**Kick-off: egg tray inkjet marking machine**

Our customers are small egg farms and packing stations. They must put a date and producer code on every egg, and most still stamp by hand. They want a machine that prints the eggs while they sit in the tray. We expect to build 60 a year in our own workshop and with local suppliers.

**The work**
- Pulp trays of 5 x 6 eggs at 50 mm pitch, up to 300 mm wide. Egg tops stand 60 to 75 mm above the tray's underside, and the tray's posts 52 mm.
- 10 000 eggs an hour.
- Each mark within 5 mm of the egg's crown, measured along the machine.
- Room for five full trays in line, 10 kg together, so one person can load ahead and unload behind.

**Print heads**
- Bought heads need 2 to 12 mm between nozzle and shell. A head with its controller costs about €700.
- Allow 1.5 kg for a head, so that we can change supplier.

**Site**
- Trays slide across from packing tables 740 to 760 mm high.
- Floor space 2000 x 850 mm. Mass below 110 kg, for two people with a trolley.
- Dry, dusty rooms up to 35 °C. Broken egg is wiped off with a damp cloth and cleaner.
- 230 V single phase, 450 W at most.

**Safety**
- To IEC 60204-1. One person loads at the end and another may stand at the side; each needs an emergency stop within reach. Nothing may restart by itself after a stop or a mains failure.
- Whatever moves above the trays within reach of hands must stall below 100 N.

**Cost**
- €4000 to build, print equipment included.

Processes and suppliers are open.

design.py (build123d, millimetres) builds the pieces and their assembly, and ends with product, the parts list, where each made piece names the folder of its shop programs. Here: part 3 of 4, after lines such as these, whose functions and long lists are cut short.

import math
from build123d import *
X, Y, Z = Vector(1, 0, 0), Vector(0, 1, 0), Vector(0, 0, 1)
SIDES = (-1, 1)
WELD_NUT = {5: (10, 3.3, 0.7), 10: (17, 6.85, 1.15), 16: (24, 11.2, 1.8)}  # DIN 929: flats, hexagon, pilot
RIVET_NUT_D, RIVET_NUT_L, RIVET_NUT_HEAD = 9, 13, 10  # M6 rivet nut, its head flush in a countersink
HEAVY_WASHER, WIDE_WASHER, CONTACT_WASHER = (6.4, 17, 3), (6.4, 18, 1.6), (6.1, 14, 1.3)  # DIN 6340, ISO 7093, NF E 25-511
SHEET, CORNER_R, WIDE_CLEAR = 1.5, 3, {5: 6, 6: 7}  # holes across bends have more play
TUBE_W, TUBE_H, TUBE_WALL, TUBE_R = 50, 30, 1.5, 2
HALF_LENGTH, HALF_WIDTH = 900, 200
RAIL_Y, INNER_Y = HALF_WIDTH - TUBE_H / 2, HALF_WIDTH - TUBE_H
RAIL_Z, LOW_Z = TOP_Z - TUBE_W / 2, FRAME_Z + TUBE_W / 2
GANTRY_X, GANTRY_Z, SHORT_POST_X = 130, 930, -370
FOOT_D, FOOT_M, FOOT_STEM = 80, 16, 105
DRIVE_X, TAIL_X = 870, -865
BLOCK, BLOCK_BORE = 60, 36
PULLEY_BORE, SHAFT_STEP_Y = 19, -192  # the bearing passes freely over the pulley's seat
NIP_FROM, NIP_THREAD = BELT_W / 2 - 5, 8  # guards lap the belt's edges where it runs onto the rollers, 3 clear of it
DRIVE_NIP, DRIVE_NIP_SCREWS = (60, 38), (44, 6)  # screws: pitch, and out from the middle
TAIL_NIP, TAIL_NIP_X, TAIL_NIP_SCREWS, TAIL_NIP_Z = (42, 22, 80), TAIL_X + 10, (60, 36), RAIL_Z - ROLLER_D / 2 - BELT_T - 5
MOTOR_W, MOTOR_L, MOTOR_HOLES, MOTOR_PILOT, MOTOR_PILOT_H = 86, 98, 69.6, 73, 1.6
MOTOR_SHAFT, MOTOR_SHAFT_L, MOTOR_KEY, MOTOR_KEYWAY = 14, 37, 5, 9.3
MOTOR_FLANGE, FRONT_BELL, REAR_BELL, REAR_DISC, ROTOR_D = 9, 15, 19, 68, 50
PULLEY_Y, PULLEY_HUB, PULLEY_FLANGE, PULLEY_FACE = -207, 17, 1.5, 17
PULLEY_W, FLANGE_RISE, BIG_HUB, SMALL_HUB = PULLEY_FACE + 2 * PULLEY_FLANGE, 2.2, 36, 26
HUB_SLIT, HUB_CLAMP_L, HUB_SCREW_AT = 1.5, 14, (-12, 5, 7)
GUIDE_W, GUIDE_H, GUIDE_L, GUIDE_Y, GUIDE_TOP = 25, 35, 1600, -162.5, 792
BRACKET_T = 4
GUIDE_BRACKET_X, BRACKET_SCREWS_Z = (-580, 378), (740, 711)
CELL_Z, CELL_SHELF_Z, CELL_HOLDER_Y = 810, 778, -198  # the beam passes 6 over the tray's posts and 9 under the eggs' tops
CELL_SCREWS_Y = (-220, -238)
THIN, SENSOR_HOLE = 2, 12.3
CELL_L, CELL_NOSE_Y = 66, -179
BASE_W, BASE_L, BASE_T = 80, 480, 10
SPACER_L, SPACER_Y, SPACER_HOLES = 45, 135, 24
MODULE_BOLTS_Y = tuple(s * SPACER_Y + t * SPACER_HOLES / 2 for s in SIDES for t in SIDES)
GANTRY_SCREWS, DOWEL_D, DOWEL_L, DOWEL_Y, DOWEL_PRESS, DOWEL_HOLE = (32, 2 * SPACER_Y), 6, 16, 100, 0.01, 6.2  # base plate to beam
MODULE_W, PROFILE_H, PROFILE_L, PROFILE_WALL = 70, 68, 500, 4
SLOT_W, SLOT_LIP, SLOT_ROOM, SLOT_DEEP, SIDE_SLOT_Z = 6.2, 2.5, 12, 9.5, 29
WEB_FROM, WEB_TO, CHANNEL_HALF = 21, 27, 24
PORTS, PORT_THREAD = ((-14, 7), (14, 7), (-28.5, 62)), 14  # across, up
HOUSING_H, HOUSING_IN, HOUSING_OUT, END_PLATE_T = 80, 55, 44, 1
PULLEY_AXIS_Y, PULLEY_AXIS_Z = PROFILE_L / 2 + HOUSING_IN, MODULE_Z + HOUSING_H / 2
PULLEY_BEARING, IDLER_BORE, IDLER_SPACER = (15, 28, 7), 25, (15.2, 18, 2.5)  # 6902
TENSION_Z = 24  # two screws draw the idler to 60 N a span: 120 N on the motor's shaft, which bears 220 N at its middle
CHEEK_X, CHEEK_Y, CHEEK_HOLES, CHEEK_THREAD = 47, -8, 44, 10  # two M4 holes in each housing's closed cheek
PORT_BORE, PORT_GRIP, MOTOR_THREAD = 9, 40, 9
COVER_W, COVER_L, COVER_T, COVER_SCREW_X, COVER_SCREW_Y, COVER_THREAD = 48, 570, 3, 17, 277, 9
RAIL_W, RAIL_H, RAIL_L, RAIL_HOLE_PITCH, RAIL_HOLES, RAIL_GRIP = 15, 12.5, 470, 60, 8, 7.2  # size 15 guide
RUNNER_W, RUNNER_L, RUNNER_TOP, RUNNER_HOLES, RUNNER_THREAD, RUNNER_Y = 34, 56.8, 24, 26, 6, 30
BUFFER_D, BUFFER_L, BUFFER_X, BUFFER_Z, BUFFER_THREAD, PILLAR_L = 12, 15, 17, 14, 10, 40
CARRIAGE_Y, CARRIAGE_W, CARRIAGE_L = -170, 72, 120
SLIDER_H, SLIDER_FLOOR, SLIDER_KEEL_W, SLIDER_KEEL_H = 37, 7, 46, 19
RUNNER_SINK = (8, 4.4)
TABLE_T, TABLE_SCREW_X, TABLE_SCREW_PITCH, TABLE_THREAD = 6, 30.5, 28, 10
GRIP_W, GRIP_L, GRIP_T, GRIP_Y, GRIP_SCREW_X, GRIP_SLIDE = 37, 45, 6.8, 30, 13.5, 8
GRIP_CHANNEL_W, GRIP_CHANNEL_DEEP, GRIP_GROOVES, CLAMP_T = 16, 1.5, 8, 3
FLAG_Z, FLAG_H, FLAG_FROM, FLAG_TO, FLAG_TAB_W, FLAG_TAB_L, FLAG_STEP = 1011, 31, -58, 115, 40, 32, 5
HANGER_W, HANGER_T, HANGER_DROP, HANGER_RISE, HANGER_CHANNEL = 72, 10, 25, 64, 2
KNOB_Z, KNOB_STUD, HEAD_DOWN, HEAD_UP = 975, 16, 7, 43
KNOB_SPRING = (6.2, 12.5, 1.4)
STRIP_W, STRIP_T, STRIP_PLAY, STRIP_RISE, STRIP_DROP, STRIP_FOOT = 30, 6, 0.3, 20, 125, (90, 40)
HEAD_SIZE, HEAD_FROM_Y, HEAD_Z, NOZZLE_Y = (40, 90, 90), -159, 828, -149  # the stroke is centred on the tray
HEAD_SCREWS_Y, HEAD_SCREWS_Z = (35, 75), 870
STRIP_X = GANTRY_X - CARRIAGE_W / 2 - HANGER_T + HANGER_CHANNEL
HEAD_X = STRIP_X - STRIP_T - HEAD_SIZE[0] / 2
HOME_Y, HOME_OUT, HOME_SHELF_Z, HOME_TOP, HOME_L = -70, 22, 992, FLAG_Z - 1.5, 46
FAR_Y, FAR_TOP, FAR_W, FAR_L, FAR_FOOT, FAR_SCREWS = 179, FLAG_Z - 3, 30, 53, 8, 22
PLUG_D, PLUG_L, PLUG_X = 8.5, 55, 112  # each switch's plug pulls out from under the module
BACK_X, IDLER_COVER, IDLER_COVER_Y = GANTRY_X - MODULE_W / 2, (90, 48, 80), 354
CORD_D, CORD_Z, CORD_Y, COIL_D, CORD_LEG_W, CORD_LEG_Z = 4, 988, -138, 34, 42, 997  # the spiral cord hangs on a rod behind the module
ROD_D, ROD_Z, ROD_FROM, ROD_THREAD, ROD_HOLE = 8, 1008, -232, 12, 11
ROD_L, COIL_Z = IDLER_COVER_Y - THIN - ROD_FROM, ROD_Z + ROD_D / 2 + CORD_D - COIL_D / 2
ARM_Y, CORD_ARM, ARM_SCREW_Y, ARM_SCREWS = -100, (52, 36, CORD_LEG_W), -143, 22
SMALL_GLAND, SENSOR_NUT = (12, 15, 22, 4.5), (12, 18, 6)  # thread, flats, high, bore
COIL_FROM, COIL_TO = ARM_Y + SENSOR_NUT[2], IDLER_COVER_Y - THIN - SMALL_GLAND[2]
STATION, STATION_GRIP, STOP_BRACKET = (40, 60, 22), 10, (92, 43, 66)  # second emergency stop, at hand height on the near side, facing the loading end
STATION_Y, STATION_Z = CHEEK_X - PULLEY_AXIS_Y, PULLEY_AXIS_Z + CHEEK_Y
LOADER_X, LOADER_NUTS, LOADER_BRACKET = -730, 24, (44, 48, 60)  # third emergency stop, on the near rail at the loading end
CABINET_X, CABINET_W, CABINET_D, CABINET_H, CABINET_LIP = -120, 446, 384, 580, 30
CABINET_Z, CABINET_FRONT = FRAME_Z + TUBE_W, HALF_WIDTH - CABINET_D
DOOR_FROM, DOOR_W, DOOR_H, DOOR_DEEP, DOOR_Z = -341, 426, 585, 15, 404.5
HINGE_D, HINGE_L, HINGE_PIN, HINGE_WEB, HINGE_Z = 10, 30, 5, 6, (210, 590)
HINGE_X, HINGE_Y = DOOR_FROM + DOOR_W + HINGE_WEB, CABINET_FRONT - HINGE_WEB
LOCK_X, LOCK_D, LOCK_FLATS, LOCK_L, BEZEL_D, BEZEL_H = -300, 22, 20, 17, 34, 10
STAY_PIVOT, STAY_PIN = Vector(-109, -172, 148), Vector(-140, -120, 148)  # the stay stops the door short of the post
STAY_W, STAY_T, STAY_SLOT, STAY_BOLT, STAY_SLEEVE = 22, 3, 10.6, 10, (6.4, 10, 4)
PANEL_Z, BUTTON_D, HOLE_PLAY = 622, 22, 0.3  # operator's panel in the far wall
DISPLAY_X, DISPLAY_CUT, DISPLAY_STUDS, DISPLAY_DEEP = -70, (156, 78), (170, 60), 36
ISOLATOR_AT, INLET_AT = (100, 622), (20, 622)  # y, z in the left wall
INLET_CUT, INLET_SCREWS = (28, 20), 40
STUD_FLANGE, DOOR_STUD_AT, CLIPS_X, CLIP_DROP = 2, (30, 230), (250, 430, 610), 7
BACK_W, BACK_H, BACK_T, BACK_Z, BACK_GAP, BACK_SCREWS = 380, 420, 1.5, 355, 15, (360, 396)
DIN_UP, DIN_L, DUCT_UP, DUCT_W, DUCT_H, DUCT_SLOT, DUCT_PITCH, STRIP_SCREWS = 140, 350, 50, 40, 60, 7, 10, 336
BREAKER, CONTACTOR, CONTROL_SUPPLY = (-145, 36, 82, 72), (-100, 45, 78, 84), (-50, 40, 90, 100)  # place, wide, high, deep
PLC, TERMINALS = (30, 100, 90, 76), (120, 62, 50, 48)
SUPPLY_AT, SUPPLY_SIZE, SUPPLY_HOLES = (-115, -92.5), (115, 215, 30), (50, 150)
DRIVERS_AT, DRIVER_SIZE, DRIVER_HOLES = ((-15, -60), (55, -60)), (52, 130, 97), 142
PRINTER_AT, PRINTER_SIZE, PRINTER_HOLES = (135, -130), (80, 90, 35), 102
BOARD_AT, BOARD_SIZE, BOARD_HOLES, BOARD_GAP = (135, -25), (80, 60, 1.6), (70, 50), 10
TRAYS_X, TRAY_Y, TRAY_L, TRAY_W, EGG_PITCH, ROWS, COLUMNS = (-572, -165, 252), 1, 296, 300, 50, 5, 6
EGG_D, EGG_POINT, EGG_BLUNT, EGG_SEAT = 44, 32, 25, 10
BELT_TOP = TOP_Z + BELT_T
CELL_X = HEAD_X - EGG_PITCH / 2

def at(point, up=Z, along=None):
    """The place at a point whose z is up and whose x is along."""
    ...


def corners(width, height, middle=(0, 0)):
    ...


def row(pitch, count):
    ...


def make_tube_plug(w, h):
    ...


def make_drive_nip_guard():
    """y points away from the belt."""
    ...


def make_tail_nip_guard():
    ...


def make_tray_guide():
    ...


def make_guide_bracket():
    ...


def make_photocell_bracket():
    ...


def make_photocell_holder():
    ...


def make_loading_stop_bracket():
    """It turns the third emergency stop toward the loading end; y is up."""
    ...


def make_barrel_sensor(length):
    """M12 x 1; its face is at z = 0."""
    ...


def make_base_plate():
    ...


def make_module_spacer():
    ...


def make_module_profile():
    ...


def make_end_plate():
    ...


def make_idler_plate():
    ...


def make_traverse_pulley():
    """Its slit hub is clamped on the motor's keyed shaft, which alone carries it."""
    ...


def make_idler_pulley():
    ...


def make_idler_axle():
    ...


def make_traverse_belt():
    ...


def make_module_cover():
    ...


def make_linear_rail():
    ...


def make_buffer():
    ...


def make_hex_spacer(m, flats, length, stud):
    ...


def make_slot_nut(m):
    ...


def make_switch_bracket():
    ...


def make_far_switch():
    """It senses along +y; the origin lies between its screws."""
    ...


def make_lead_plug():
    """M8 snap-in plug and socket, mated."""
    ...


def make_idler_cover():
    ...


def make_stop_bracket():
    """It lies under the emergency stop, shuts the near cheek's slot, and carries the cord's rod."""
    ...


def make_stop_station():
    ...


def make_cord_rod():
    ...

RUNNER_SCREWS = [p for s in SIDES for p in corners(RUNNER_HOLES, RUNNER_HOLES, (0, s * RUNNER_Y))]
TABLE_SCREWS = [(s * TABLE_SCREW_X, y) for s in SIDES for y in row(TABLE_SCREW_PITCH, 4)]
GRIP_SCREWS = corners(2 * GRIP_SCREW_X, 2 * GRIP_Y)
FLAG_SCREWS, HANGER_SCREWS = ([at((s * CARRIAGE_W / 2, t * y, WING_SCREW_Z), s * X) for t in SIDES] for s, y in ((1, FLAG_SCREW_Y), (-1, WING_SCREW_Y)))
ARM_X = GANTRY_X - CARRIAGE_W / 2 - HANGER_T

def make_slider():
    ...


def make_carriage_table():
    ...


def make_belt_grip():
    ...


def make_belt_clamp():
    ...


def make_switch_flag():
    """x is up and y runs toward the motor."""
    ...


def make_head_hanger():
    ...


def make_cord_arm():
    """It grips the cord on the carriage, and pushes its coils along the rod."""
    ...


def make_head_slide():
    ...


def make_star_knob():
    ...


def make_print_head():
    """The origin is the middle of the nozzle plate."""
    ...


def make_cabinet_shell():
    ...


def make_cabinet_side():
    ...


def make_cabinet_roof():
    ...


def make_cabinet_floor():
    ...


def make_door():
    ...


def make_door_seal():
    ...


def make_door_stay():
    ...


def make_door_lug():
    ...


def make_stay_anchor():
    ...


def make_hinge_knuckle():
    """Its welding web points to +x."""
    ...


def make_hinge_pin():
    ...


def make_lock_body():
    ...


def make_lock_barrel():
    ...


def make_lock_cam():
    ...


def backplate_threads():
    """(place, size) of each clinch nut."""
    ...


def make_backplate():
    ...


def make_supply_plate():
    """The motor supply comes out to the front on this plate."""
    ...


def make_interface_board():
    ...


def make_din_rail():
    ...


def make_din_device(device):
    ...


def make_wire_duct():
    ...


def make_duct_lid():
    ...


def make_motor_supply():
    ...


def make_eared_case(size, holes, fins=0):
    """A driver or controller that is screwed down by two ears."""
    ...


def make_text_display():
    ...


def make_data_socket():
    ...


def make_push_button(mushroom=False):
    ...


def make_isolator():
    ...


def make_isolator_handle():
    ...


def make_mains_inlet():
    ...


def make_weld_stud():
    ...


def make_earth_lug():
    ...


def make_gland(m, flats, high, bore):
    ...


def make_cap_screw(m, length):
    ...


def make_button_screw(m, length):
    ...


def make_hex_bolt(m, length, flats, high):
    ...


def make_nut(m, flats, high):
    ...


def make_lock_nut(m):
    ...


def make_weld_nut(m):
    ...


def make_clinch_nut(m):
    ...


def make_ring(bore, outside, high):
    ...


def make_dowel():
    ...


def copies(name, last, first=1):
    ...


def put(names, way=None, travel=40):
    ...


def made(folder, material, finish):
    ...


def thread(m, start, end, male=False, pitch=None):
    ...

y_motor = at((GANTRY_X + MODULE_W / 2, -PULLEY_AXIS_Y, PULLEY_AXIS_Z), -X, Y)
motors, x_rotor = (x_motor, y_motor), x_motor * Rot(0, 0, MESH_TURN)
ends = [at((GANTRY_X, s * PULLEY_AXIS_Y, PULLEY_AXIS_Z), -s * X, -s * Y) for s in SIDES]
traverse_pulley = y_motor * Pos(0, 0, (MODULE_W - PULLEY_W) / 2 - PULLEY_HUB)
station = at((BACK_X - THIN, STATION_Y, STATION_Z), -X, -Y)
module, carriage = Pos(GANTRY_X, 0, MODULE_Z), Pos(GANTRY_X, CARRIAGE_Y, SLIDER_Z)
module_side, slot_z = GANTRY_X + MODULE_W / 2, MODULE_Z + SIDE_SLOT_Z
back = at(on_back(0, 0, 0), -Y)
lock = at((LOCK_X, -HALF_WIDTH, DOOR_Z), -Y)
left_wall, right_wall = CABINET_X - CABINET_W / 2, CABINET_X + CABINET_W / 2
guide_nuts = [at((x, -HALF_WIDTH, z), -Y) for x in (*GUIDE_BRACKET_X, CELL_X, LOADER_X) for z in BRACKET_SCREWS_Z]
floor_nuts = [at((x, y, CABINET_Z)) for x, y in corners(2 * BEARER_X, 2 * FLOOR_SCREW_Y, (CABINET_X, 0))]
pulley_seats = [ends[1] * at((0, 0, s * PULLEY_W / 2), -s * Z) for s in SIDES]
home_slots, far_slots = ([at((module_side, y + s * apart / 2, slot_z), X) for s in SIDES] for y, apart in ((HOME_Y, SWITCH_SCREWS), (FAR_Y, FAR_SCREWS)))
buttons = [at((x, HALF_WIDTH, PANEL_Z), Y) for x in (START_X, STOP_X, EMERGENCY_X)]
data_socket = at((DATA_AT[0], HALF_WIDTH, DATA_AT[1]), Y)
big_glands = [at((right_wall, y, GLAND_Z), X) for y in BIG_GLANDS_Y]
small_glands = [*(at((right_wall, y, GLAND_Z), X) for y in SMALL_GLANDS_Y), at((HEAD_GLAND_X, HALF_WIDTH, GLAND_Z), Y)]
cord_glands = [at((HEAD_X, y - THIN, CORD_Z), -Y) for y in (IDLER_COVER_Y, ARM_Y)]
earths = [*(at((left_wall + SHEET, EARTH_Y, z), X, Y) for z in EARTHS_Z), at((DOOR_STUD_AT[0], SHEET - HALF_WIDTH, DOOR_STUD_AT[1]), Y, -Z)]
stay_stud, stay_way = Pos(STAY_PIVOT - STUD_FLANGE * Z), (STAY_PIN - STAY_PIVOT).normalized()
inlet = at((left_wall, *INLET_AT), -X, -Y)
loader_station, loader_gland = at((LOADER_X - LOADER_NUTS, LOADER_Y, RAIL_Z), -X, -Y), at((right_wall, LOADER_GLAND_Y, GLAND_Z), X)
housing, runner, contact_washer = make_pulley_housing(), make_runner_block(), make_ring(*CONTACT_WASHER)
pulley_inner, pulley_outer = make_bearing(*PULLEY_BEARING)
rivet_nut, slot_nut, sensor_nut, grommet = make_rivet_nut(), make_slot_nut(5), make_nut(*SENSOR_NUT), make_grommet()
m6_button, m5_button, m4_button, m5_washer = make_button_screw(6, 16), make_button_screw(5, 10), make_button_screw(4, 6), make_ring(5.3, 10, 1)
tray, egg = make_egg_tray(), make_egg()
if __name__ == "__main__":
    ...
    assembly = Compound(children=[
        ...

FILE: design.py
        *[at((DRIVE_X, s * (NIP_FROM + DRIVE_NIP[1] / 2), RAIL_Z + BLOCK / 2), Z, s * X) * make_drive_nip_guard() for s in SIDES],  # Drive nip guard
        *[at((DRIVE_X + x, s * RAIL_Y, RAIL_Z + BLOCK / 2 + THIN)) * make_button_screw(5, 8) for s in SIDES for x in row(DRIVE_NIP_SCREWS[0], 2)],  # Guard screw
        *[at((TAIL_NIP_X, s * (HALF_WIDTH + THIN), TAIL_NIP_Z), Z, -s * Y) * make_tail_nip_guard() for s in SIDES],  # Tail nip guard
        *[at((TAIL_NIP_X + x, s * (HALF_WIDTH + THIN), RAIL_Z - TAIL_NIP_SCREWS[1] / 2), s * Y) * make_button_screw(5, 8) for s in SIDES for x in row(TAIL_NIP_SCREWS[0], 2)],  # Guard screw

        at((-HALF_LENGTH, GUIDE_Y, GUIDE_TOP - GUIDE_H / 2), X) * make_tray_guide(),  # Tray guide-1
        *[at((GUIDE_L * (1 + s) / 2 - HALF_LENGTH, GUIDE_Y, GUIDE_TOP - GUIDE_H / 2), s * X) * make_tube_plug(GUIDE_W, GUIDE_H) for s in SIDES],  # Guide plug
        *[at((x, -HALF_WIDTH - BRACKET_T, GUIDE_TOP + BRACKET_T), Y, -Z) * make_guide_bracket() for x in GUIDE_BRACKET_X],  # Guide bracket
        *[p * Pos(0, 0, BRACKET_T) * m6_button for p in guide_nuts],  # Bracket screw
        at((CELL_X, -HALF_WIDTH, CELL_SHELF_Z), -Y, -Z) * make_photocell_bracket(),  # Photocell bracket-1
        at((CELL_X, CELL_HOLDER_Y, CELL_SHELF_Z), Z, -Y) * make_photocell_holder(),  # Photocell holder-1
        *[Pos(CELL_X, y, CELL_SHELF_Z + THIN) * make_button_screw(4, 12) for y in CELL_SCREWS_Y],  # Holder screw
        *[at((CELL_X, y, CELL_SHELF_Z - BRACKET_T), -Z) * make_lock_nut(4) for y in CELL_SCREWS_Y],  # Holder nut
        at((CELL_X, CELL_NOSE_Y, CELL_Z), Y) * make_barrel_sensor(CELL_L),  # Photocell-1
        *[at((CELL_X, CELL_HOLDER_Y - THIN * (1 - s) / 2, CELL_Z), s * Y) * sensor_nut for s in SIDES],  # Sensor nut

        Pos(GANTRY_X, 0, GANTRY_Z) * make_base_plate(),  # Base plate-1
        *[Pos(GANTRY_X, s * DOWEL_Y, GANTRY_Z + BASE_T - DOWEL_L) * make_dowel() for s in SIDES],  # Dowel
        *[at((x, y, GANTRY_Z - TUBE_WALL), -Z) * m5_button for x, y in corners(*GANTRY_SCREWS, (GANTRY_X, 0))],  # Gantry screw
        *[Pos(GANTRY_X, s * SPACER_Y, GANTRY_Z + BASE_T) * make_module_spacer() for s in SIDES],  # Module spacer
        module * make_module_profile(),  # Module profile-1
        *[module * at((0, y, SLOT_LIP), -Z, Y) * slot_nut for y in MODULE_BOLTS_Y],  # Slot nut
        *[p * Pos(0, 0, -SLOT_LIP) * slot_nut for p in home_slots],  # Slot nut
        *[p * Pos(0, 0, -SLOT_LIP) * make_slot_nut(4) for p in far_slots],  # Small slot nut
        *[at((GANTRY_X, y, GANTRY_Z), -Z) * m5_washer for y in MODULE_BOLTS_Y],  # Washer
        *[at((GANTRY_X, y, GANTRY_Z - 1), -Z) * make_cap_screw(5, 30) for y in MODULE_BOLTS_Y],  # Module bolt
        module * Pos(0, 0, WEB_TO) * make_linear_rail(),  # Linear rail-1
        *[module * Pos(0, y, WEB_TO + RAIL_GRIP) * make_cap_screw(4, 14) for y in row(RAIL_HOLE_PITCH, RAIL_HOLES)],  # Rail screw
        *[end * housing for end in ends],  # Pulley housing
        *[end * at((HOUSING_IN - PORT_GRIP, z - HOUSING_H / 2, x), -X) * make_cap_screw(5, 50) for end in ends for x, z in PORTS],  # Housing screw
        ends[0] * at((-HOUSING_OUT, 0, 0), -X, Z) * make_end_plate(),  # End plate-1
        ends[1] * at((-HOUSING_OUT, 0, 0), -X, Z) * make_idler_plate(),  # Idler plate-1
        traverse_pulley * make_traverse_pulley(),  # Traverse pulley-1
        traverse_pulley * at(HUB_SCREW_AT, Y) * make_cap_screw(5, 16),  # Hub screw-1
        ends[1] * make_idler_pulley(),  # Idler pulley-1
        *[p * pulley_inner for p in pulley_seats],  # Pulley bearing inner
        *[p * pulley_outer for p in pulley_seats],  # Pulley bearing outer
        ends[1] * make_idler_axle(),  # Idler axle-1
        ends[1] * at((0, 0, -PULLEY_W / 2), -Z) * make_ring(*IDLER_SPACER),  # Idler spacer-1
        *[ends[1] * at((-HOUSING_OUT - END_PLATE_T, 0, s * TENSION_Z), -X) * make_cap_screw(5, 50) for s in SIDES],  # Tension screw
        *[y_motor * at((x, y, -MOTOR_FLANGE), -Z) * make_cap_screw(5, 16) for x, y in corners(MOTOR_HOLES, MOTOR_HOLES)],  # Motor screw
        at((GANTRY_X, 0, PULLEY_AXIS_Z), X) * make_traverse_belt(),  # Traverse belt-1
        ends[1] * at((HOUSING_IN, BUFFER_Z, BUFFER_X), X) * make_hex_spacer(4, 10, PILLAR_L, 8),  # Buffer pillar-1
        *[end * at((HOUSING_IN + out, BUFFER_Z, BUFFER_X), X) * make_buffer() for end, out in zip(ends, (0, PILLAR_L))],  # Buffer
        module * Pos(0, 0, HOUSING_H) * make_module_cover(),  # Module cover-1
        *[module * Pos(x, y, HOUSING_H + COVER_T) * make_cap_screw(4, 10) for x, y in corners(2 * COVER_SCREW_X, 2 * COVER_SCREW_Y)],  # Cover screw
        at((module_side, HOME_Y, HOME_SHELF_Z), X, -Z) * make_switch_bracket(),  # Switch bracket-1
        Pos(module_side + HOME_OUT, HOME_Y, HOME_TOP) * make_barrel_sensor(HOME_L),  # Home switch-1
        *[at((module_side + HOME_OUT, HOME_Y, HOME_SHELF_Z - THIN * (1 - s) / 2), s * Z) * sensor_nut for s in SIDES],  # Sensor nut
        *[p * Pos(0, 0, THIN) * m5_button for p in home_slots],  # Switch screw
        at((module_side, FAR_Y, slot_z), X) * make_far_switch(),  # Far switch-1
        *[p * Pos(0, 0, FAR_FOOT) * make_cap_screw(4, 16) for p in far_slots],  # Sensor screw
        *[at((PLUG_X, y + PLUG_L / 2, GANTRY_Z + BASE_T + PLUG_D / 2), Y) * make_lead_plug() for y in (HOME_Y, FAR_Y)],  # Lead plug
        at((BACK_X, IDLER_COVER_Y, PULLEY_AXIS_Z), -X, -Y) * make_idler_cover(),  # Idler cover-1
        *[ends[1] * Pos(x, y, MODULE_W / 2 + THIN) * m5_button for x, y in corners(MOTOR_HOLES, MOTOR_HOLES)],  # Idler screw
        at((BACK_X, ROD_FROM, STATION_Z), -X, -Y) * make_stop_bracket(),  # Stop bracket-1
        at((LOADER_X - LOADER_NUTS, -HALF_WIDTH, RAIL_Z), -Y) * make_loading_stop_bracket(),  # Loading stop bracket-1
        *[p * make_stop_station() for p in (station, loader_station)],  # Stop station
        *[p * Pos(0, y, STATION_GRIP) * make_cap_screw(4, 20) for p in (station, loader_station) for y in row(CHEEK_HOLES, 2)],  # Station screw
        *[loader_station * at((0, y, -BRACKET_T), -Z) * make_lock_nut(4) for y in row(CHEEK_HOLES, 2)],  # Holder nut
        at((HEAD_X, ROD_FROM, ROD_Z), Y) * make_cord_rod(),  # Cord rod-1
        *[at((HEAD_X, y, ROD_Z), s * Y) * make_button_screw(4, 10) for s, y in zip(SIDES, (ROD_FROM - THIN, IDLER_COVER_Y))],  # Rod screw
        at((HEAD_X, COIL_FROM, COIL_Z), Y) * make_ring(COIL_D - 2 * CORD_D, COIL_D, COIL_TO - COIL_FROM),  # Spiral cord-1

        *[carriage * Pos(0, s * RUNNER_Y, -RUNNER_TOP) * runner for s in SIDES],  # Runner block
        carriage * make_slider(),  # Slider-1
        *[carriage * Pos(x, y, SLIDER_FLOOR - RUNNER_SINK[1]) * make_cap_screw(4, 8) for x, y in RUNNER_SCREWS],  # Runner screw
        *[carriage * Pos(0, s * GRIP_Y, SLIDER_FLOOR) * make_belt_grip() for s in SIDES],  # Belt grip
        *[carriage * Pos(0, s * GRIP_Y, SLIDER_FLOOR + GRIP_T) * make_belt_clamp() for s in SIDES],  # Belt clamp
        *[carriage * Pos(x, y, SLIDER_FLOOR + GRIP_T + CLAMP_T) * make_cap_screw(4, 16) for x, y in GRIP_SCREWS],  # Grip screw
        carriage * Pos(0, 0, SLIDER_H) * make_carriage_table(),  # Carriage table-1
        *[carriage * Pos(x, y, SLIDER_H + TABLE_T) * make_cap_screw(5, 14) for x, y in TABLE_SCREWS],  # Table screw
        at((GANTRY_X + CARRIAGE_W / 2, CARRIAGE_Y, FLAG_Z), X, Z) * make_switch_flag(),  # Switch flag-1
        *[carriage * p * Pos(0, 0, THIN) * m5_button for p in FLAG_SCREWS],  # Flag screw
        at((GANTRY_X - CARRIAGE_W / 2, CARRIAGE_Y, KNOB_Z), -X, -Y) * make_head_hanger(),  # Head hanger-1
        *[carriage * p * Pos(0, 0, HANGER_T) * make_cap_screw(5, 20) for p in HANGER_SCREWS],  # Hanger screw
        at((ARM_X, ARM_Y, CORD_LEG_Z), -X, -Y) * make_cord_arm(),  # Cord arm-1
        *[at((ARM_X - THIN, ARM_SCREW_Y, CORD_LEG_Z + z), -X) * make_button_screw(4, 10) for z in row(ARM_SCREWS, 2)],  # Arm screw
        at((STRIP_X, CARRIAGE_Y, KNOB_Z), -X, -Y) * make_head_slide(),  # Head slide-1
        at((STRIP_X - STRIP_T, CARRIAGE_Y, KNOB_Z), -X) * make_ring(*WIDE_WASHER),  # Knob washer-1
        at((STRIP_X - STRIP_T - WIDE_WASHER[2], CARRIAGE_Y, KNOB_Z), -X) * make_ring(*KNOB_SPRING),  # Knob spring-1
        at((STRIP_X - STRIP_T - WIDE_WASHER[2] - KNOB_SPRING[2], CARRIAGE_Y, KNOB_Z), -X) * make_star_knob(),  # Star knob-1
        Pos(HEAD_X, NOZZLE_Y, HEAD_Z) * make_print_head(),  # Print head-1
        *[at((STRIP_X, CARRIAGE_Y + y, HEAD_SCREWS_Z), X) * make_cap_screw(4, 12) for y in HEAD_SCREWS_Y],  # Head screw

        Pos(CABINET_X, HALF_WIDTH, CABINET_Z) * make_cabinet_shell(),  # Cabinet shell-1
        Pos(CABINET_X, HALF_WIDTH, CABINET_Z) * make_cabinet_side(),  # Cabinet side-1
        Pos(CABINET_X, HALF_WIDTH, CABINET_Z) * make_cabinet_floor(),  # Cabinet floor-1
        at((CABINET_X, HALF_WIDTH, CABINET_Z + CABINET_H), -Z, -X) * make_cabinet_roof(),  # Cabinet roof-1
        *[p * Pos(0, 0, SHEET) * contact_washer for p in floor_nuts],  # Floor washer
        *[p * Pos(0, 0, SHEET + CONTACT_WASHER[2]) * m6_button for p in floor_nuts],  # Floor screw
        at((DOOR_FROM + DOOR_W / 2, -HALF_WIDTH, DOOR_Z), Y, -X) * make_door(),  # Door-1
        at((DOOR_FROM + DOOR_W / 2, SHEET - HALF_WIDTH, CABINET_Z + CABINET_H / 2), Y) * make_door_seal(),  # Door seal-1
        *[at((HINGE_X, HINGE_Y, z - HINGE_L), Z, Y) * make_hinge_knuckle() for z in HINGE_Z],  # Hinge knuckle
        *[at((HINGE_X, HINGE_Y, z), Z, -X) * make_hinge_knuckle() for z in HINGE_Z],  # Hinge knuckle
        *[Pos(HINGE_X, HINGE_Y, z + HINGE_L) * make_hinge_pin() for z in HINGE_Z],  # Hinge pin
        at((STAY_PIVOT.X, SHEET - HALF_WIDTH, STAY_PIVOT.Z - STUD_FLANGE), -Z, Y) * make_door_lug(),  # Door lug-1
        at(STAY_PIN, -Z) * make_stay_anchor(),  # Stay anchor-1
        Pos(STAY_PIN.X, STAY_PIN.Y, CABINET_Z + SHEET) * make_weld_nut(STAY_BOLT),  # Anchor nut-1
        at((STAY_PIN.X, STAY_PIN.Y, CABINET_Z), -Z) * make_hex_bolt(STAY_BOLT, 50, 16, 6.4),  # Stay bolt-1

        at(STAY_PIVOT, Z, stay_way) * make_door_stay(),  # Door stay-1
        stay_stud * make_weld_stud(),  # Stay stud-1
        Pos(STAY_PIVOT) * make_ring(*STAY_SLEEVE),  # Stay sleeve-1
        Pos(STAY_PIVOT + STAY_SLEEVE[2] * Z) * make_ring(*HEAVY_WASHER),  # Stay washer-1
        Pos(STAY_PIVOT + (STAY_SLEEVE[2] + HEAVY_WASHER[2]) * Z) * make_lock_nut(6),  # Stay nut-1
        lock * make_lock_body(),  # Lock body-1
        lock * make_lock_barrel(),  # Lock barrel-1
        lock * Pos(0, 0, -LOCK_L - 0.5) * make_lock_cam(),  # Lock cam-1
        lock * at((0, 0, -LOCK_L - 3.5), -Z) * m5_button,  # Cam screw-1
        *[p * at((0, 0, -SHEET), -Z, Y) * make_nut(BUTTON_D, 27, 4) for p in (*buttons, lock, data_socket)],  # Panel nut
        at((DISPLAY_X, HALF_WIDTH, PANEL_Z), Y, -X) * make_text_display(),  # Text display-1
        *[at((x, HALF_WIDTH - SHEET, z), -Y) * make_nut(3, 5.5, 2.4) for x, z in corners(*DISPLAY_STUDS, (DISPLAY_X, PANEL_Z))],  # Display nut
        buttons[0] * make_push_button(),  # Start button-1
        buttons[1] * make_push_button(),  # Stop button-1
        buttons[2] * make_push_button(True),  # Emergency stop-1
        data_socket * make_data_socket(),  # Data socket-1
        at((left_wall + SHEET, *ISOLATOR_AT), -X) * make_isolator(),  # Isolator-1
        at((left_wall, *ISOLATOR_AT), -X) * make_isolator_handle(),  # Isolator handle-1
        inlet * make_mains_inlet(),  # Mains inlet-1
        *[inlet * Pos(s * INLET_SCREWS / 2, 0, 3) * make_cap_screw(3, 8) for s in SIDES],  # Inlet screw
        *[inlet * at((s * INLET_SCREWS / 2, 0, -SHEET), -Z, Y) * make_nut(3, 5.5, 2.4) for s in SIDES],  # Inlet nut
        *[p * make_gland(16, 19, 25, 6.5) for p in big_glands],  # Large gland
        *[p * at((0, 0, -SHEET), -Z) * make_nut(16, 24, 8) for p in big_glands],  # Large gland nut
        *[p * make_gland(*SMALL_GLAND) for p in small_glands + cord_glands + [loader_gland]],  # Small gland
        *[p * at((0, 0, -SHEET), -Z) * sensor_nut for p in small_glands],  # Small gland nut
        *[p * at((0, 0, -THIN), -Z) * sensor_nut for p in cord_glands],  # Small gland nut
        loader_gland * at((0, 0, -SHEET), -Z) * sensor_nut,  # Small gland nut-8
        *[p * make_weld_stud() for p in earths],  # Earth stud
        *[p * Pos(0, 0, STUD_FLANGE) * make_earth_lug() for p in earths],  # Earth lug
        *[p * Pos(0, 0, STUD_FLANGE + 1) * contact_washer for p in earths],  # Earth washer
        *[p * Pos(0, 0, STUD_FLANGE + 1 + CONTACT_WASHER[2]) * make_lock_nut(6) for p in earths],  # Earth nut
        *[back * Pos(x, y, -BACK_T - BACK_GAP) * make_ring(6, 10, BACK_GAP) for x, y in corners(*BACK_SCREWS)],  # Weld boss
        back * make_backplate(),  # Backplate-1
        *[back * at((x, y, -BACK_T), -Z) * make_clinch_nut(4) for (x, y), m in backplate_threads() if m == 4],  # Clinch nut
        *[back * at((x, y, -BACK_T), -Z) * make_clinch_nut(3) for (x, y), m in backplate_threads() if m == 3],  # Small clinch nut
        *[back * Pos(x, y) * make_button_screw(6, 12) for x, y in corners(*BACK_SCREWS)],  # Backplate screw
        back * Pos(0, DIN_UP) * make_din_rail(),  # DIN rail-1
        back * Pos(0, DUCT_UP) * make_wire_duct(),  # Wire duct-1
        back * Pos(0, DUCT_UP, DUCT_H) * make_duct_lid(),  # Duct lid-1
        back * Pos(BREAKER[0], DIN_UP) * make_din_device(BREAKER),  # Breaker-1
        back * Pos(CONTACTOR[0], DIN_UP) * make_din_device(CONTACTOR),  # Contactor-1
        back * Pos(CONTROL_SUPPLY[0], DIN_UP) * make_din_device(CONTROL_SUPPLY),  # Control supply-1
        back * Pos(PLC[0], DIN_UP) * make_din_device(PLC),  # PLC-1
        back * Pos(TERMINALS[0], DIN_UP) * make_din_device(TERMINALS),  # Terminal strip-1
        back * Pos(*SUPPLY_AT) * make_supply_plate(),  # Supply plate-1
        back * Pos(*SUPPLY_AT, BACK_T) * make_motor_supply(),  # Motor supply-1
        *[back * Pos(*p) * make_eared_case(DRIVER_SIZE, DRIVER_HOLES, 6) for p in DRIVERS_AT],  # Stepper driver
        back * Pos(*PRINTER_AT) * make_eared_case(PRINTER_SIZE, PRINTER_HOLES),  # Print controller-1
        *[back * Pos(x, y, ear) * m4_button for ((x, y), _), ear in zip(backplate_threads(), [1] * 2 + [2] * 8 + [BACK_T] * 4)],  # Device screw
        *[back * at((x, y, 0), -Z) * m4_button for x, y in corners(*SUPPLY_HOLES, SUPPLY_AT)],  # Device screw
        *[back * Pos(x, y) * make_hex_spacer(3, 5.5, BOARD_GAP, 6) for x, y in corners(*BOARD_HOLES, BOARD_AT)],  # Board spacer
        back * Pos(*BOARD_AT, BOARD_GAP) * make_interface_board(),  # Interface board-1
        *[back * Pos(x, y, BOARD_GAP + BOARD_SIZE[2]) * make_cap_screw(3, 8) for x, y in corners(*BOARD_HOLES, BOARD_AT)],  # Board screw

        *[Pos(x, TRAY_Y, BELT_TOP) * tray for x in TRAYS_X],  # Egg tray
        *[Pos(x + dx, TRAY_Y + dy, BELT_TOP + EGG_SEAT) * egg for x in TRAYS_X for dx in row(EGG_PITCH, ROWS) for dy in row(EGG_PITCH, COLUMNS)],  # Egg
    ])

    stainless, machined = ("stainless steel 304", "stainless steel"), ("aluminium 6061-T6", "aluminium")
    stainless_pieces = ["Near rail", "Far rail", "Low rail", "Leg", "Drive leg", "Cross member", "Bearer", "Post", "Short post", "Gantry beam", "Foot plate",
                        "Slider bed", "Roller tube", "Roller hub", "Drive shaft", "Tail axle", "Motor plate", "Drive guard", "Tray guide", "Guide bracket",
                        "Photocell bracket", "Photocell holder", "Loading stop bracket", "Drive nip guard", "Tail nip guard", "Switch bracket", "Idler cover", "Idler axle", "Stop bracket", "Cord rod", "Cord arm", "Belt clamp", "Switch flag", "Head slide",
                        "Cabinet shell", "Cabinet side", "Cabinet floor", "Cabinet roof", "Door", "Door stay", "Door lug", "Stay anchor"]
    aluminium_pieces = ["Bearing block", "Take-up block", "Base plate", "Module spacer", "Pulley housing", "End plate", "Idler plate",
                        "Module cover", "Slider", "Belt grip", "Carriage table", "Head hanger"]
    # Set screws, take-up screws and all screws of the cross slide go in with medium threadlocker.
    standard = {"Bed screw": "ISO7380 M6x16", "Plate screw": "ISO7380 M6x16", "Bracket screw": "ISO7380 M6x16", "Floor screw": "ISO7380 M6x16",
                "Backplate screw": "ISO7380 M6x12", "Guard screw": "ISO7380 M5x8", "Switch screw": "ISO7380 M5x10", "Idler screw": "ISO7380 M5x10",
                "Flag screw": "ISO7380 M5x10", "Cam screw": "ISO7380 M5x10", "Holder screw": "ISO7380 M4x12", "Device screw": "ISO7380 M4x6",
                "Take-up screw": "ISO4017 M8x55", "Stay bolt": "ISO4017 M10x50", "Motor bolt": "ISO4762 M5x20", "Hanger screw": "ISO4762 M5x20", "Module bolt": "ISO4762 M5x30",
                "Housing screw": "ISO4762 M5x50", "Rail screw": "ISO4762 M4x14", "Runner screw": "ISO4762 M4x8", "Grip screw": "ISO4762 M4x16",
                "Tension screw": "ISO4762 M5x50", "Hub screw": "ISO4762 M5x16", "Station screw": "ISO4762 M4x20", "Rod screw": "ISO7380 M4x10", "Arm screw": "ISO7380 M4x10",
                "Gantry screw": "ISO7380 M5x10", "Dowel": "ISO2338 6x16",
                "Head screw": "ISO4762 M4x12", "Sensor screw": "ISO4762 M4x16", "Inlet screw": "ISO4762 M3x8", "Board screw": "ISO4762 M3x8",
                "Set screw": "ISO4026 M5x6", "Foot nut": "ISO4035 M16", "Inlet nut": "ISO4032 M3", "Display nut": "ISO4032 M3", "Earth nut": "ISO7040 M6",
                "Sensor nut": "ISO4035 M12x1", "Large gland nut": "ISO4035 M16x1.5", "Small gland nut": "ISO4035 M12x1.5",
                "Holder nut": "ISO10511 M4", "Motor nut": "ISO7040 M5", "Stay nut": "ISO7040 M6", "Clinch nut": "CLINCH M4", "Small clinch nut": "CLINCH M3", "Washer": "ISO7089 M5",
                "Roller bearing inner": "BEARING 6004", "Roller bearing outer": "BEARING 6004", "Pulley bearing inner": "BEARING 6902", "Pulley bearing outer": "BEARING 6902"}
    stepper = "NEMA 34 stepper motor 86 x 98, 1.8 deg, 6.8 N m, 5 A, 48 V"
    guide = "linear guide, size 15, 470 long, with two low ball runner blocks"
    cam_lock = "quarter-turn cam lock, 22 mm"
    eggs = ROWS * COLUMNS

    pieces = {
        **{name: made(name.lower().replace(" ", "_"), *stainless) for name in stainless_pieces},
        **{name: made(name.lower().replace(" ", "_").replace("-", "_"), *machined) for name in aluminium_pieces},
        "Module profile": made("module_profile", "aluminium 6063-T6", "aluminium"),
        "Backplate": made("backplate", "galvanised steel DX51D", "zinc steel"),
        "Supply plate": made("supply_plate", "galvanised steel DX51D", "zinc steel"),
        "Interface board": made("interface_board", "FR4", "green plastic"),
        **{name: {"bought": size, "finish": "stainless steel"} for name, size in standard.items()},
        "Table screw": {"bought": "ISO4762 M5x14", "finish": "blackened steel"},
        "Cover screw": {"bought": "ISO4762 M4x10", "finish": "blackened steel"},
        "Motor screw": {"bought": "ISO4762 M5x16", "finish": "blackened steel"},
        "Large gland": {"bought": "GLAND M16", "finish": "black plastic"},
        "Small gland": {"bought": "GLAND M12", "finish": "black plastic"},
        **{name: {"bought": f"DIN 929 weld nut M{m}, A2", "material": stainless[0], "finish": "stainless steel", "threads": [thread(m, (0, 0, -WELD_NUT[m][2]), (0, 0, WELD_NUT[m][1]))]}
           for name, m in (("Weld nut", FOOT_M), ("Anchor nut", STAY_BOLT), ("Guard nut", 5))},
        "Weld boss": {"bought": "ISO 13918 tapped weld stud M6, 10 x 15, A2", "material": stainless[0], "finish": "stainless steel", "threads": [thread(6, (0, 0, BACK_GAP), (0, 0, 0))]},
        **{name: {"bought": f"flanged {kind} M6 x 14, A2", "material": stainless[0], "finish": "stainless steel", "threads": [thread(6, (0, 0, STUD_FLANGE), (0, 0, 16), True)]}
           for name, kind in (("Earth stud", "earthing weld stud"), ("Stay stud", "weld stud"))},
        "Stay washer": {"bought": "DIN 6340 heavy washer M6, A2", "material": stainless[0], "finish": "stainless steel"},
        "Knob washer": {"bought": "wide washer M6 to ISO 7093, A2", "material": stainless[0], "finish": "stainless steel"},
        "Knob spring": {"bought": "disc spring washers DIN 2093 C, 12.5 x 6.2 x 0.35, four stacked in series, 3.2 high when free, 1.4 flat at 150 N", "material": "stainless spring steel 301", "finish": "stainless steel"},
        **{name: {"bought": "toothed conical spring washer M6 to NF E 25-511, 2.4 high when free", "material": "stainless spring steel 301", "finish": "stainless steel"}
           for name in ("Earth washer", "Floor washer")},
        "Bore circlip": {"bought": "DIN 472 circlip 42 x 1.75", "material": "spring steel", "finish": "blackened steel", "flexible": True},
        "Shaft circlip": {"bought": "DIN 471 circlip 20 x 1.2", "material": "spring steel", "finish": "blackened steel"},
        "Bed shim": {"bought": "slotted shims for M6, 20 x 26, stacked 0.5 to 3.5 as needed", "material": stainless[0], "finish": "stainless steel"},
        "Idler spacer": {"bought": "spacer ring 15.2 x 18 x 2.5", "material": stainless[0], "finish": "stainless steel"},
        "Stay sleeve": {"bought": "spacer sleeve 6.4 x 10 x 4", "material": "brass C360", "finish": "brass"},
        "Rivet nut": {"bought": "rivet nut M6 with small countersunk head, A2", "material": stainless[0], "finish": "stainless steel", "threads": [thread(6, (0, 0, RIVET_NUT_L), (0, 0, 0))]},
        **{name: {"bought": f"slot nut M{m} with sprung ball", "material": stainless[0], "finish": "stainless steel", "threads": [thread(m, (0, 0, 0), (0, 0, -6))]}
           for name, m in (("Slot nut", 5), ("Small slot nut", 4))},
        "Levelling foot": {"bought": "levelling foot M16 x 70, 80 mm disc with rubber pad", "material": stainless[0], "finish": "stainless steel", "grams": 320,
                           "threads": [thread(FOOT_M, (0, 0, 35), (0, 0, FOOT_STEM), True)]},
        "Post plug": {"bought": "ribbed tube insert 50 x 30", "material": "LDPE", "finish": "dark grey plastic"},
        "Guide plug": {"bought": "ribbed tube insert 35 x 25", "material": "LDPE", "finish": "dark grey plastic"},
        "Grommet": {"bought": "grommet for a 20 mm hole", "material": "rubber EPDM", "finish": "black rubber"},
        "Cable clip": {"bought": "self-adhesive cable tie mount 19 x 19 with tie", "material": "ABS", "finish": "white plastic"},
        "Shim ring": {"bought": "DIN 988 shim ring 20 x 26 x 1", "material": stainless[0], "finish": "stainless steel"},
        "Shaft key": {"bought": "DIN 6885 A parallel key 6 x 6 x 25", "material": stainless[0], "finish": "stainless steel"},
        "Conveyor belt": {"bought": "black PVC conveyor belt on two fabric plies, 330 x 2, 3630 round, finger spliced", "material": "fabric", "finish": "#55565e plastic", "grams": 2800},
        "Drive belt": {"bought": "toothed belt HTD 345-5M-15", "material": "rubber CR", "finish": "black rubber", "grams": 20},
        "Traverse belt": {"bought": "open toothed belt HTD 5M-15, 1350 long", "material": "rubber CR", "finish": "black rubber", "grams": 80},
        "Roller pulley": {"bought": "toothed pulley HTD 30-5M-15, hub 36 x 17, bore 19 with keyway", "material": machined[0], "finish": "aluminium",
                          "threads": [thread(5, (0, BIG_HUB / 2, PULLEY_HUB / 2), (0, PULLEY_BORE / 2, PULLEY_HUB / 2))]},
        "Motor pulley": {"bought": "toothed pulley HTD 20-5M-15, hub 26 x 17, bore 14 with keyway", "material": machined[0], "finish": "aluminium",
                         "threads": [thread(5, (0, SMALL_HUB / 2, PULLEY_HUB / 2), (0, MOTOR_SHAFT / 2, PULLEY_HUB / 2))]},
        "Traverse pulley": {"bought": "toothed pulley HTD 30-5M-15, flanged, clamp hub 36 x 17, bore 14 with keyway", "material": machined[0], "finish": "aluminium",
                            "threads": [thread(5, *[(HUB_SCREW_AT[0], y, HUB_SCREW_AT[2]) for y in (-HUB_SLIT / 2, -13)])]},
        "Idler pulley": {"bought": "toothed idler pulley HTD 30-5M-15, flanged, bored 28 M7 at both ends", "material": machined[0], "finish": "aluminium"},
        "Motor front": {"bought": stepper, "material": "aluminium A380", "finish": "aluminium", "grams": 280},
        "Motor stator": {"bought": stepper, "material": "electrical steel M400-50A", "finish": "black paint", "grams": 1650},
        "Motor rear": {"bought": stepper, "material": "aluminium A380", "finish": "aluminium", "grams": 270},
        "Motor rotor": {"bought": stepper, "material": "steel C45", "finish": "steel", "grams": 900},
        "Linear rail": {"bought": guide, "material": "bearing steel 100Cr6", "finish": "steel", "grams": 590},
        "Runner block": {"bought": guide, "material": "bearing steel 100Cr6", "finish": "steel", "grams": 150,
                         "threads": [thread(4, (x, y, RUNNER_TOP), (x, y, RUNNER_TOP - RUNNER_THREAD)) for x, y in corners(RUNNER_HOLES, RUNNER_HOLES)]},
        "Buffer": {"bought": "rubber buffer 12 x 15 with M4 stud", "material": "rubber NR", "finish": "black rubber", "threads": [thread(4, (0, 0, 0), (0, 0, -8), True)]},
        "Buffer pillar": {"bought": "hexagon spacer M4 x 40, male and female", "material": stainless[0], "finish": "stainless steel",
                          "threads": [thread(4, (0, 0, 0), (0, 0, -8), True), thread(4, (0, 0, PILLAR_L), (0, 0, PILLAR_L - 10))]},
        "Board spacer": {"bought": "hexagon spacer M3 x 10, male and female", "material": "brass C360", "finish": "brass",
                         "threads": [thread(3, (0, 0, 0), (0, 0, -6), True), thread(3, (0, 0, BOARD_GAP), (0, 0, BOARD_GAP - 8))]},
        "Star knob": {"bought": "star knob 32 with stainless stud M6 x 16", "finish": "black plastic", "grams": 18, "threads": [thread(6, (0, 0, 0), (0, 0, -KNOB_STUD), True)]},
        "Print head": {"bought": "inkjet print head 12.7 mm with food-grade cartridge, 24 V 10 W", "finish": "black plastic", "grams": 350,
                       "threads": [thread(4, (HEAD_SIZE[0] / 2, CARRIAGE_Y + y - NOZZLE_Y, HEAD_SCREWS_Z - HEAD_Z), (HEAD_SIZE[0] / 2 - 8, CARRIAGE_Y + y - NOZZLE_Y, HEAD_SCREWS_Z - HEAD_Z)) for y in HEAD_SCREWS_Y]},
        "Photocell": {"bought": "photoelectric sensor M12, background suppressed beyond 60 mm, 3 mm spot, NPN, 24 V", "finish": "chrome", "grams": 35, "threads": [thread(12, (0, 0, 0), (0, 0, 8 - CELL_L), True, 1)]},
        "Home switch": {"bought": "inductive proximity sensor M12, 4 mm, NPN, 24 V", "finish": "chrome", "grams": 25, "threads": [thread(12, (0, 0, 0), (0, 0, 8 - HOME_L), True, 1)]},
        "Far switch": {"bought": "inductive proximity sensor 30 x 30 x 53, 10 mm, NPN, 24 V", "finish": "#58534f plastic", "grams": 70},
        "Lead plug": {"bought": "keyed M8 snap-in connector, plug and socket, 3 poles, 24 V", "finish": "black plastic", "grams": 8},
        "Spiral cord": {"bought": "PUR spiral cord, 4 mm, 28 turns of 34 mm, 112 closed, 3.3 N at 430", "material": "TPU", "finish": "black rubber", "grams": 64},
        "Stop station": {"bought": "boxed latching emergency stop switch, 2 NC, 24 V 3 A, IP65", "finish": "red plastic", "grams": 65},
        "Data socket": {"bought": "USB panel socket 22 mm with lead, sealed", "finish": "black plastic", "grams": 25, "threads": [thread(BUTTON_D, (0, 0, 0), (0, 0, -35), True, 1)]},
        "Door seal": {"bought": "self-adhesive semi-closed EPDM foam strip 12 x 20, 4 kPa at 25%", "material": "foam", "finish": "black rubber"},
        "Hinge pin": {"bought": "loose hinge pin 5 x 58", "material": "brass C360", "finish": "chrome"},
        "Hinge knuckle": {"bought": "stainless weld-on hinge knuckle 10 x 30", "material": stainless[0], "finish": "stainless steel"},
        "Lock body": {"bought": cam_lock, "material": "zinc", "finish": "black paint", "threads": [thread(LOCK_D, (0, 0, 0), (0, 0, -LOCK_L), True, 1)]},
        "Lock barrel": {"bought": cam_lock, "material": "zinc", "finish": "chrome", "threads": [thread(5, (0, 0, -LOCK_L - 3.3), (0, 0, 7.7 - LOCK_L))]},
        "Lock cam": {"bought": "cam 21 mm with a 5 mm lead-in ramp, for an 8 mm square", "material": "mild steel S235", "finish": "zinc steel"},
        "Panel nut": {"bought": "panel nut M22 x 1", "material": "brass C360", "finish": "chrome", "threads": [thread(BUTTON_D, (0, 0, 0), (0, 0, 4), False, 1)]},
        "Text display": {"bought": "text display with keys, RS-422, 24 V 4 W", "finish": "dark grey plastic", "grams": 300,
                         "threads": [thread(3, (x, y, 0), (x, y, -8), True) for x, y in corners(*DISPLAY_STUDS)]},
        "Start button": {"bought": "push button switch 22 mm, green, 2 NO, 24 V", "finish": "green plastic", "grams": 30, "threads": [thread(BUTTON_D, (0, 0, 0), (0, 0, -35), True, 1)]},
        "Stop button": {"bought": "push button switch 22 mm, red, 1 NC, 24 V", "finish": "red plastic", "grams": 30, "threads": [thread(BUTTON_D, (0, 0, 0), (0, 0, -35), True, 1)]},
        "Emergency stop": {"bought": "latching emergency stop switch 22 mm, 2 NC, 24 V 3 A", "finish": "red plastic", "grams": 55, "threads": [thread(BUTTON_D, (0, 0, 0), (0, 0, -35), True, 1)]},
        "Isolator": {"bought": "rotary mains switch, 2 poles, 230 V 16 A, keyed centre fixing", "finish": "black plastic", "grams": 90, "threads": [thread(BUTTON_D, (0, 0, 0), (0, 0, 10), True, 1)]},
        "Isolator handle": {"bought": "lockable handle for centre fixing, 22 mm", "finish": "red plastic", "grams": 30, "threads": [thread(BUTTON_D, (0, 0, 0), (0, 0, 10), False, 1)]},
        "Mains inlet": {"bought": "IEC C14 mains inlet with filter, 230 V 6 A", "finish": "black plastic", "grams": 45},
        "Earth lug": {"bought": "ring terminal M6", "material": "copper", "finish": "tin"},
        "DIN rail": {"bought": "DIN rail 35 x 7.5, 350 long", "material": "galvanised steel DX51D", "finish": "zinc steel"},
        "Wire duct": {"bought": "slotted PVC wire duct 40 x 60", "material": "PVC", "finish": "grey plastic"},
        "Duct lid": {"bought": "clip-on lid for wire duct 40", "material": "PVC", "finish": "grey plastic"},
        "Breaker": {"bought": "circuit breaker D6, 2 poles, 230 V 6 A, with rail clip", "finish": "white plastic", "grams": 220},
        "Contactor": {"bought": "contactor 230 V 9 A, coil 24 V with diode, 2 NO auxiliary contacts, with rail clip", "finish": "grey plastic", "grams": 350},
        "Control supply": {"bought": "power supply 230 V to 24 V 2.5 A 60 W, with rail clip", "finish": "blue plastic", "grams": 330},
        "PLC": {"bought": "PLC controller, 12 inputs, 8 transistor outputs, 2 pulse channels, clock, RS-422 and RS-232 ports, 24 V 7 W, with rail clip", "finish": "light grey plastic", "grams": 350},
        "Terminal strip": {"bought": "terminal block, 10 ways, with rail clip", "finish": "grey plastic", "grams": 90},
        "Motor supply": {"bought": "enclosed power supply 230 V to 48 V 7.3 A 350 W", "finish": "aluminium", "grams": 760,
                         "threads": [thread(4, (x, y, 0), (x, y, 8)) for x, y in corners(*SUPPLY_HOLES)]},
        "Stepper driver": {"bought": "microstepping driver 48 V, 1 to 7.2 A", "finish": "black paint", "grams": 510},
        "Print controller": {"bought": "inkjet print controller 24 V 25 W, with RS-232 and USB", "finish": "dark grey paint", "grams": 250},
        "Egg tray": {"bought": "pulp tray for 30 eggs", "material": "card", "finish": "#dcd9c0 plastic", "grams": 65, "prop": True},
        "Egg": {"bought": "hen's egg", "finish": "#e2a57f plastic", "grams": 58, "prop": True},
    }

    legs = ["Leg-1", "Drive leg-1", "Leg-3", "Leg-2"]
    frame_sides = [("Near rail-1", "Low rail-1", "Leg-1", "Drive leg-1", "Post-1", "Short post-1"), ("Far rail-1", "Low rail-2", "Leg-2", "Leg-3", "Post-2", "Short post-2")]
    welds = [(rail, upright) for side in frame_sides for rail in side[:2] for upright in side[2:]]  # TIG; the studs by capacitor discharge
    welds += [(f"Cross member-{k + 1}", side[2 + k % 2]) for side in frame_sides for k in range(4)]
    welds += [(name, side[1]) for side in frame_sides for name in copies("Bearer", 2)] + [("Gantry beam-1", name) for name in copies("Post", 2)]
    welds += [*zip(copies("Foot plate", 4), legs), *zip(copies("Weld nut", 4), copies("Foot plate", 4))]
    welds += [(hub, other) for hub in copies("Roller hub", 2) for other in ("Roller tube-1", "Drive shaft-1")]  # the shaft's seats are cut to size after these welds, true to the tube
    welds += [(name, "Tray guide-1") for name in copies("Guide bracket", 2)] + [(name, "Motor plate-1") for name in copies("Guard nut", 4)]
    welds += [(name, "Cabinet shell-1") for name in ("Cabinet side-1", "Cabinet floor-1", "Cabinet roof-1", *copies("Earth stud", 4), *copies("Weld boss", 4))]
    welds += [(name, "Cabinet side-1") for name in ("Cabinet floor-1", "Cabinet roof-1", *copies("Hinge knuckle", 2))]
    welds += [(name, "Door-1") for name in ("Earth stud-5", "Door lug-1", *copies("Hinge knuckle", 4, 3))]
    welds += [("Stay anchor-1", "Cabinet floor-1"), ("Anchor nut-1", "Cabinet floor-1"), ("Stay stud-1", "Door lug-1")]
    clinch_nuts = copies("Clinch nut", 14) + copies("Small clinch nut", 4)
    rivet_hosts = ["Near rail-1"] * 4 + ["Far rail-1"] * 4 + ["Near rail-1"] * 10 + ["Drive leg-1"] * 2 + ["Bearer-1", "Bearer-2", "Bearer-2", "Bearer-1"]
    presses = [*[(name, "Drive shaft-1") for name in copies("Roller bearing inner", 2)], *[(name, "Roller tube-2") for name in copies("Roller bearing outer", 4, 3)],
               *[(name, "Idler pulley-1") for name in copies("Pulley bearing outer", 2)], *[(name, "Base plate-1") for name in copies("Dowel", 2)],
               *zip(copies("Post plug", 2), copies("Short post", 2)), *[(name, "Tray guide-1") for name in copies("Guide plug", 2)],
               *[(name, "Backplate-1") for name in clinch_nuts]]
    din_devices = ["Breaker-1", "Contactor-1", "Control supply-1", "PLC-1", "Terminal strip-1"]

    def motor(k):
        return [f"Motor {part}-{k}" for part in ("front", "stator", "rear", "rotor")]

    def bearing(kind, k):
        return [f"{kind} bearing inner-{k}", f"{kind} bearing outer-{k}"]

    def inside(names, *moves):
        """A step through the cabinet's open front."""
        return {"put": names, "path": [list(move) for move in (*moves, -(CABINET_D + 60) * Y)]}

    order = [
        put("Low rail-1"),
        *[step for k, name in enumerate(legs, 1) for step in [{"group": f"leg {k}", "steps": [put(f"Foot plate-{k}"), put(f"Weld nut-{k}", Z), put(name, Z)]}]],
        put("@leg 1", -X), put("@leg 2", X), put(copies("Cross member", 4) + copies("Bearer", 2), Y), put("Low rail-2", Y), put("@leg 3", Y), put("@leg 4", Y),
        put(["Near rail-1", "Far rail-1"], Z), put(["Post-1", "Short post-1"], -Y), put(["Post-2", "Short post-2"], Y), put("Gantry beam-1", Z),
        put(copies("Rivet nut", 4), Y), put(copies("Rivet nut", 20, 5), -Y), put(copies("Rivet nut", 24, 21), Z),
        *[step for k in range(1, 5) for step in ({"group": f"foot {k}", "steps": [put(f"Levelling foot-{k}"), put(f"Foot nut-{k}", Z, 70)]}, put(f"@foot {k}", -Z, 60))],
        put(copies("Post plug", 2), Z), put([*copies("Grommet", 2), "Grommet-6"], X), put(copies("Grommet", 5, 3), -X), put(copies("Grommet", 8, 7), Z),
        {"put": ["Grommet-9"], "path": [[0, -10, 0], [0, 0, 40]]}, put(copies("Cable clip", 3), -Z), put(copies("Cable clip", 5, 4), -Z), put("Cable clip-6", Y), put(copies("Cable clip", 8, 7), -Z),

        {"group": "traverse motor", "steps": [put(motor(2)), put("Traverse pulley-1", -X), put("Hub screw-1", -Z)]},
        {"group": "idler pulley", "steps": [put("Idler pulley-1"), put(bearing("Pulley", 1), X), put(bearing("Pulley", 2), -X), put("Idler axle-1", -X, 50), put("Idler spacer-1", X)]},
        {"group": "pulley end 1", "steps": [put("Pulley housing-1"), put("Buffer-1", Y)]},
        {"group": "pulley end 2", "steps": [
            put("Pulley housing-2"), put("@idler pulley", -X, 80), put("Idler cover-1", -X), put(copies("Idler screw", 4), -X, 60),
            put("Small gland-6", -Y), put("Small gland nut-6", Y), put("Buffer pillar-1", -Y), put("Buffer-2", -Y)]},
        {"group": "base", "steps": [put("Base plate-1"), put(copies("Dowel", 2), -Z)]},
        {"group": "module", "steps": [
            put("Module profile-1"), put(copies("Slot nut", 6) + copies("Small slot nut", 2), Y, PROFILE_L),  # each stays where it is set by its ball, which is left off
            put(copies("Module spacer", 2), -Z), put("@base", -Z), put(copies("Washer", 8, 5), -Z), put(copies("Module bolt", 4), -Z),  # on the bench, with the slot upward
            put("Linear rail-1", Z, 60), put(copies("Rail screw", 8), Z, 60), put(copies("Runner block", 2), -Y, 150),
            put("Slider-1", Z), put(copies("Runner screw", 8), Z, 60), put(copies("Belt grip", 2), Z),
            put("@pulley end 1", -Y), put(copies("Housing screw", 3), -Y, 120), put("@pulley end 2", Y, 70), put(copies("Housing screw", 6, 4), Y, 120),
            put("End plate-1", -Y), put("Idler plate-1", Y), put(copies("Tension screw", 2), Y, 60), put("@traverse motor", X, 60), put(copies("Motor screw", 4), X, 120),
            {"put": ["Traverse belt-1"], "in_place": "threaded"}, put(copies("Belt clamp", 2), Z), put(copies("Grip screw", 4), Z),  # then tensioned and tracked at the idler
            put("Module cover-1", Z), put(copies("Cover screw", 4), Z), put("Carriage table-1", Z), put(copies("Table screw", 8), Z),
            put(["Switch bracket-1", "Far switch-1"], X), put(copies("Switch screw", 2) + copies("Sensor screw", 2), X),
            put("Sensor nut-4", Z), put("Home switch-1", -Z, 70), put("Sensor nut-3", -Z, 60),
            put("Switch flag-1", X), put(copies("Flag screw", 2), X), put("Head hanger-1", -X), put(copies("Hanger screw", 2), -X),
            put("Cord arm-1", -X), put(copies("Arm screw", 2), -X), put("Small gland-7", -Y), put("Small gland nut-7", Y),
            put("Spiral cord-1", -X), put("Cord rod-1", -Y, ROD_L + 130), put("Stop bracket-1", -X), put("Rod screw-1", -Y), put("Rod screw-2", Y),
            put("Stop station-1", -X), put(copies("Station screw", 2), -X, 60)]},
        # The cables, with the switches' sockets, are drawn through beam and posts while the posts' tops are still open.
        put("@module", Z), put(copies("Gantry screw", 4), -Z, 50), put(copies("Lead plug", 2), -X, 25),

        {"group": "near block", "steps": [put("Bearing block-1"), put(bearing("Roller", 1), Y), put("Bore circlip-1", Y)]},
        {"group": "drive roller", "steps": [
            put("Roller tube-1"), put("Roller hub-1", -Y), put("Roller hub-2", Y), put("Drive shaft-1", -Y, 400),
            put("@near block", -Y, 90), put("Shaft circlip-1", -Y, 70),  # the press's sleeve reaches the inner ring through the block's bore
            put(bearing("Roller", 2), Y), put("Bearing block-2", Y)]},
        put("@drive roller", X, 70),
        {"group": "tail roller", "steps": [
            put("Roller tube-2"), put(bearing("Roller", 3), -Y), put("Tail axle-1", Y, 400), put(bearing("Roller", 4), Y), put("Shim ring-1", -Y), put("Shim ring-2", Y),
            put("Take-up block-1", -Y), put("Take-up block-2", Y), put(copies("Take-up screw", 2), -X, 70)]},
        put("@tail roller", -X, 70),
        put("Slider bed-1", Z, 50), put("Slider bed-2", Z, 50), put(copies("Bed screw", 8), Y), put(copies("Bed screw", 16, 9), -Y), put(copies("Bed shim", 8), Z),  # the shims drop over the started screws
        {"group": "conveyor motor", "steps": [
            put("Motor plate-1"), put(copies("Guard nut", 2), X), put(copies("Guard nut", 4, 3), -X),
            put(motor(1), Y, 60), put(copies("Motor bolt", 4), Y, 120), put(copies("Washer", 4), -Y), put(copies("Motor nut", 4), -Y)]},
        put("@conveyor motor", -Y, 160), put(copies("Plate screw", 4), -Y), {"put": ["Shaft key-1"], "path": [[6, 0, 0], [0, -50, 0]]},
        put(["Roller pulley-1", "Motor pulley-1"], -Y, 50), put("Set screw-1", Z), put("Set screw-2", x_rotor.y_axis.direction),
        {"put": ["Drive belt-1"], "in_place": "wound"},  # it is endless, and slides on together with both pulleys
        put("Drive guard-1", -Y, 60), put(copies("Guard screw", 2), -X), put(copies("Guard screw", 4, 3), X),

        {"group": "supply", "steps": [put("Supply plate-1"), put("Motor supply-1", -Y), put(copies("Device screw", 18, 15), Y)]},
        {"group": "backplate", "steps": [
            put("Backplate-1"), put(clinch_nuts, Y), put("@supply", -Y), put(["DIN rail-1", "Wire duct-1", "Print controller-1", *copies("Stepper driver", 2), *copies("Board spacer", 4)], -Y),
            put(copies("Device screw", 14), -Y, 110), put("Interface board-1", -Y), put(copies("Board screw", 4), -Y),
            *[put(name, X, DIN_L + 20) for name in din_devices], put("Duct lid-1", -Y)]},  # the devices also clip on and off from the front
        {"group": "cabinet", "steps": [
            put("Cabinet shell-1"), put(copies("Weld boss", 4), -Y), put(copies("Earth stud", 4), X), put("Cabinet side-1", X),
            put("Cabinet floor-1", -Z), put("Anchor nut-1", Z), put("Stay anchor-1", Z), put("Cabinet roof-1", Z), put(copies("Hinge knuckle", 2), -Y),
            inside(["@backplate"], -20 * Y, 20 * Z), put(copies("Backplate screw", 4), -Y),
            put(["Text display-1", "Start button-1", "Stop button-1", "Emergency stop-1", "Data socket-1", "Small gland-5"], Y, 50),
            inside([*copies("Panel nut", 3), "Panel nut-5", *copies("Display nut", 4), "Small gland nut-5"], -150 * Y, -30 * Z),
            *[inside(copies(f"Earth {part}", 4), 60 * X) for part in ("lug", "washer", "nut")]]},
        put("@cabinet", Y, 460), *[inside([f"Floor {part}-{k}" for k in pair], 60 * Z, -30 * s * X) for part in ("washer", "screw") for s, pair in zip(SIDES, ((1, 4), (2, 3)))],
        inside(["Isolator-1"], 60 * X), put(["Isolator handle-1", "Mains inlet-1"], -X, 50), put(copies("Inlet screw", 2), -X), inside(copies("Inlet nut", 2), 60 * X),
        put(copies("Large gland", 2) + copies("Small gland", 4), X), inside(copies("Large gland nut", 2) + copies("Small gland nut", 4), -60 * X, -30 * Z),
        put("Small gland-8", X), inside(["Small gland nut-8"], -60 * X, -30 * Z),
        {"group": "door", "steps": [
            put("Door-1"), put(copies("Hinge knuckle", 4, 3), X), *[put(f"Earth {part}-5", Y) for part in ("stud", "lug", "washer", "nut")],
            put("Door lug-1", Y), *[put(name, Z) for name in ("Stay stud-1", "Stay sleeve-1", "Door stay-1", "Stay washer-1", "Stay nut-1")],
            put(["Lock body-1", "Lock barrel-1"], -Y), put("Panel nut-4", Y), put("Door seal-1", Y), put("Lock cam-1", Y), put("Cam screw-1", Y)]},
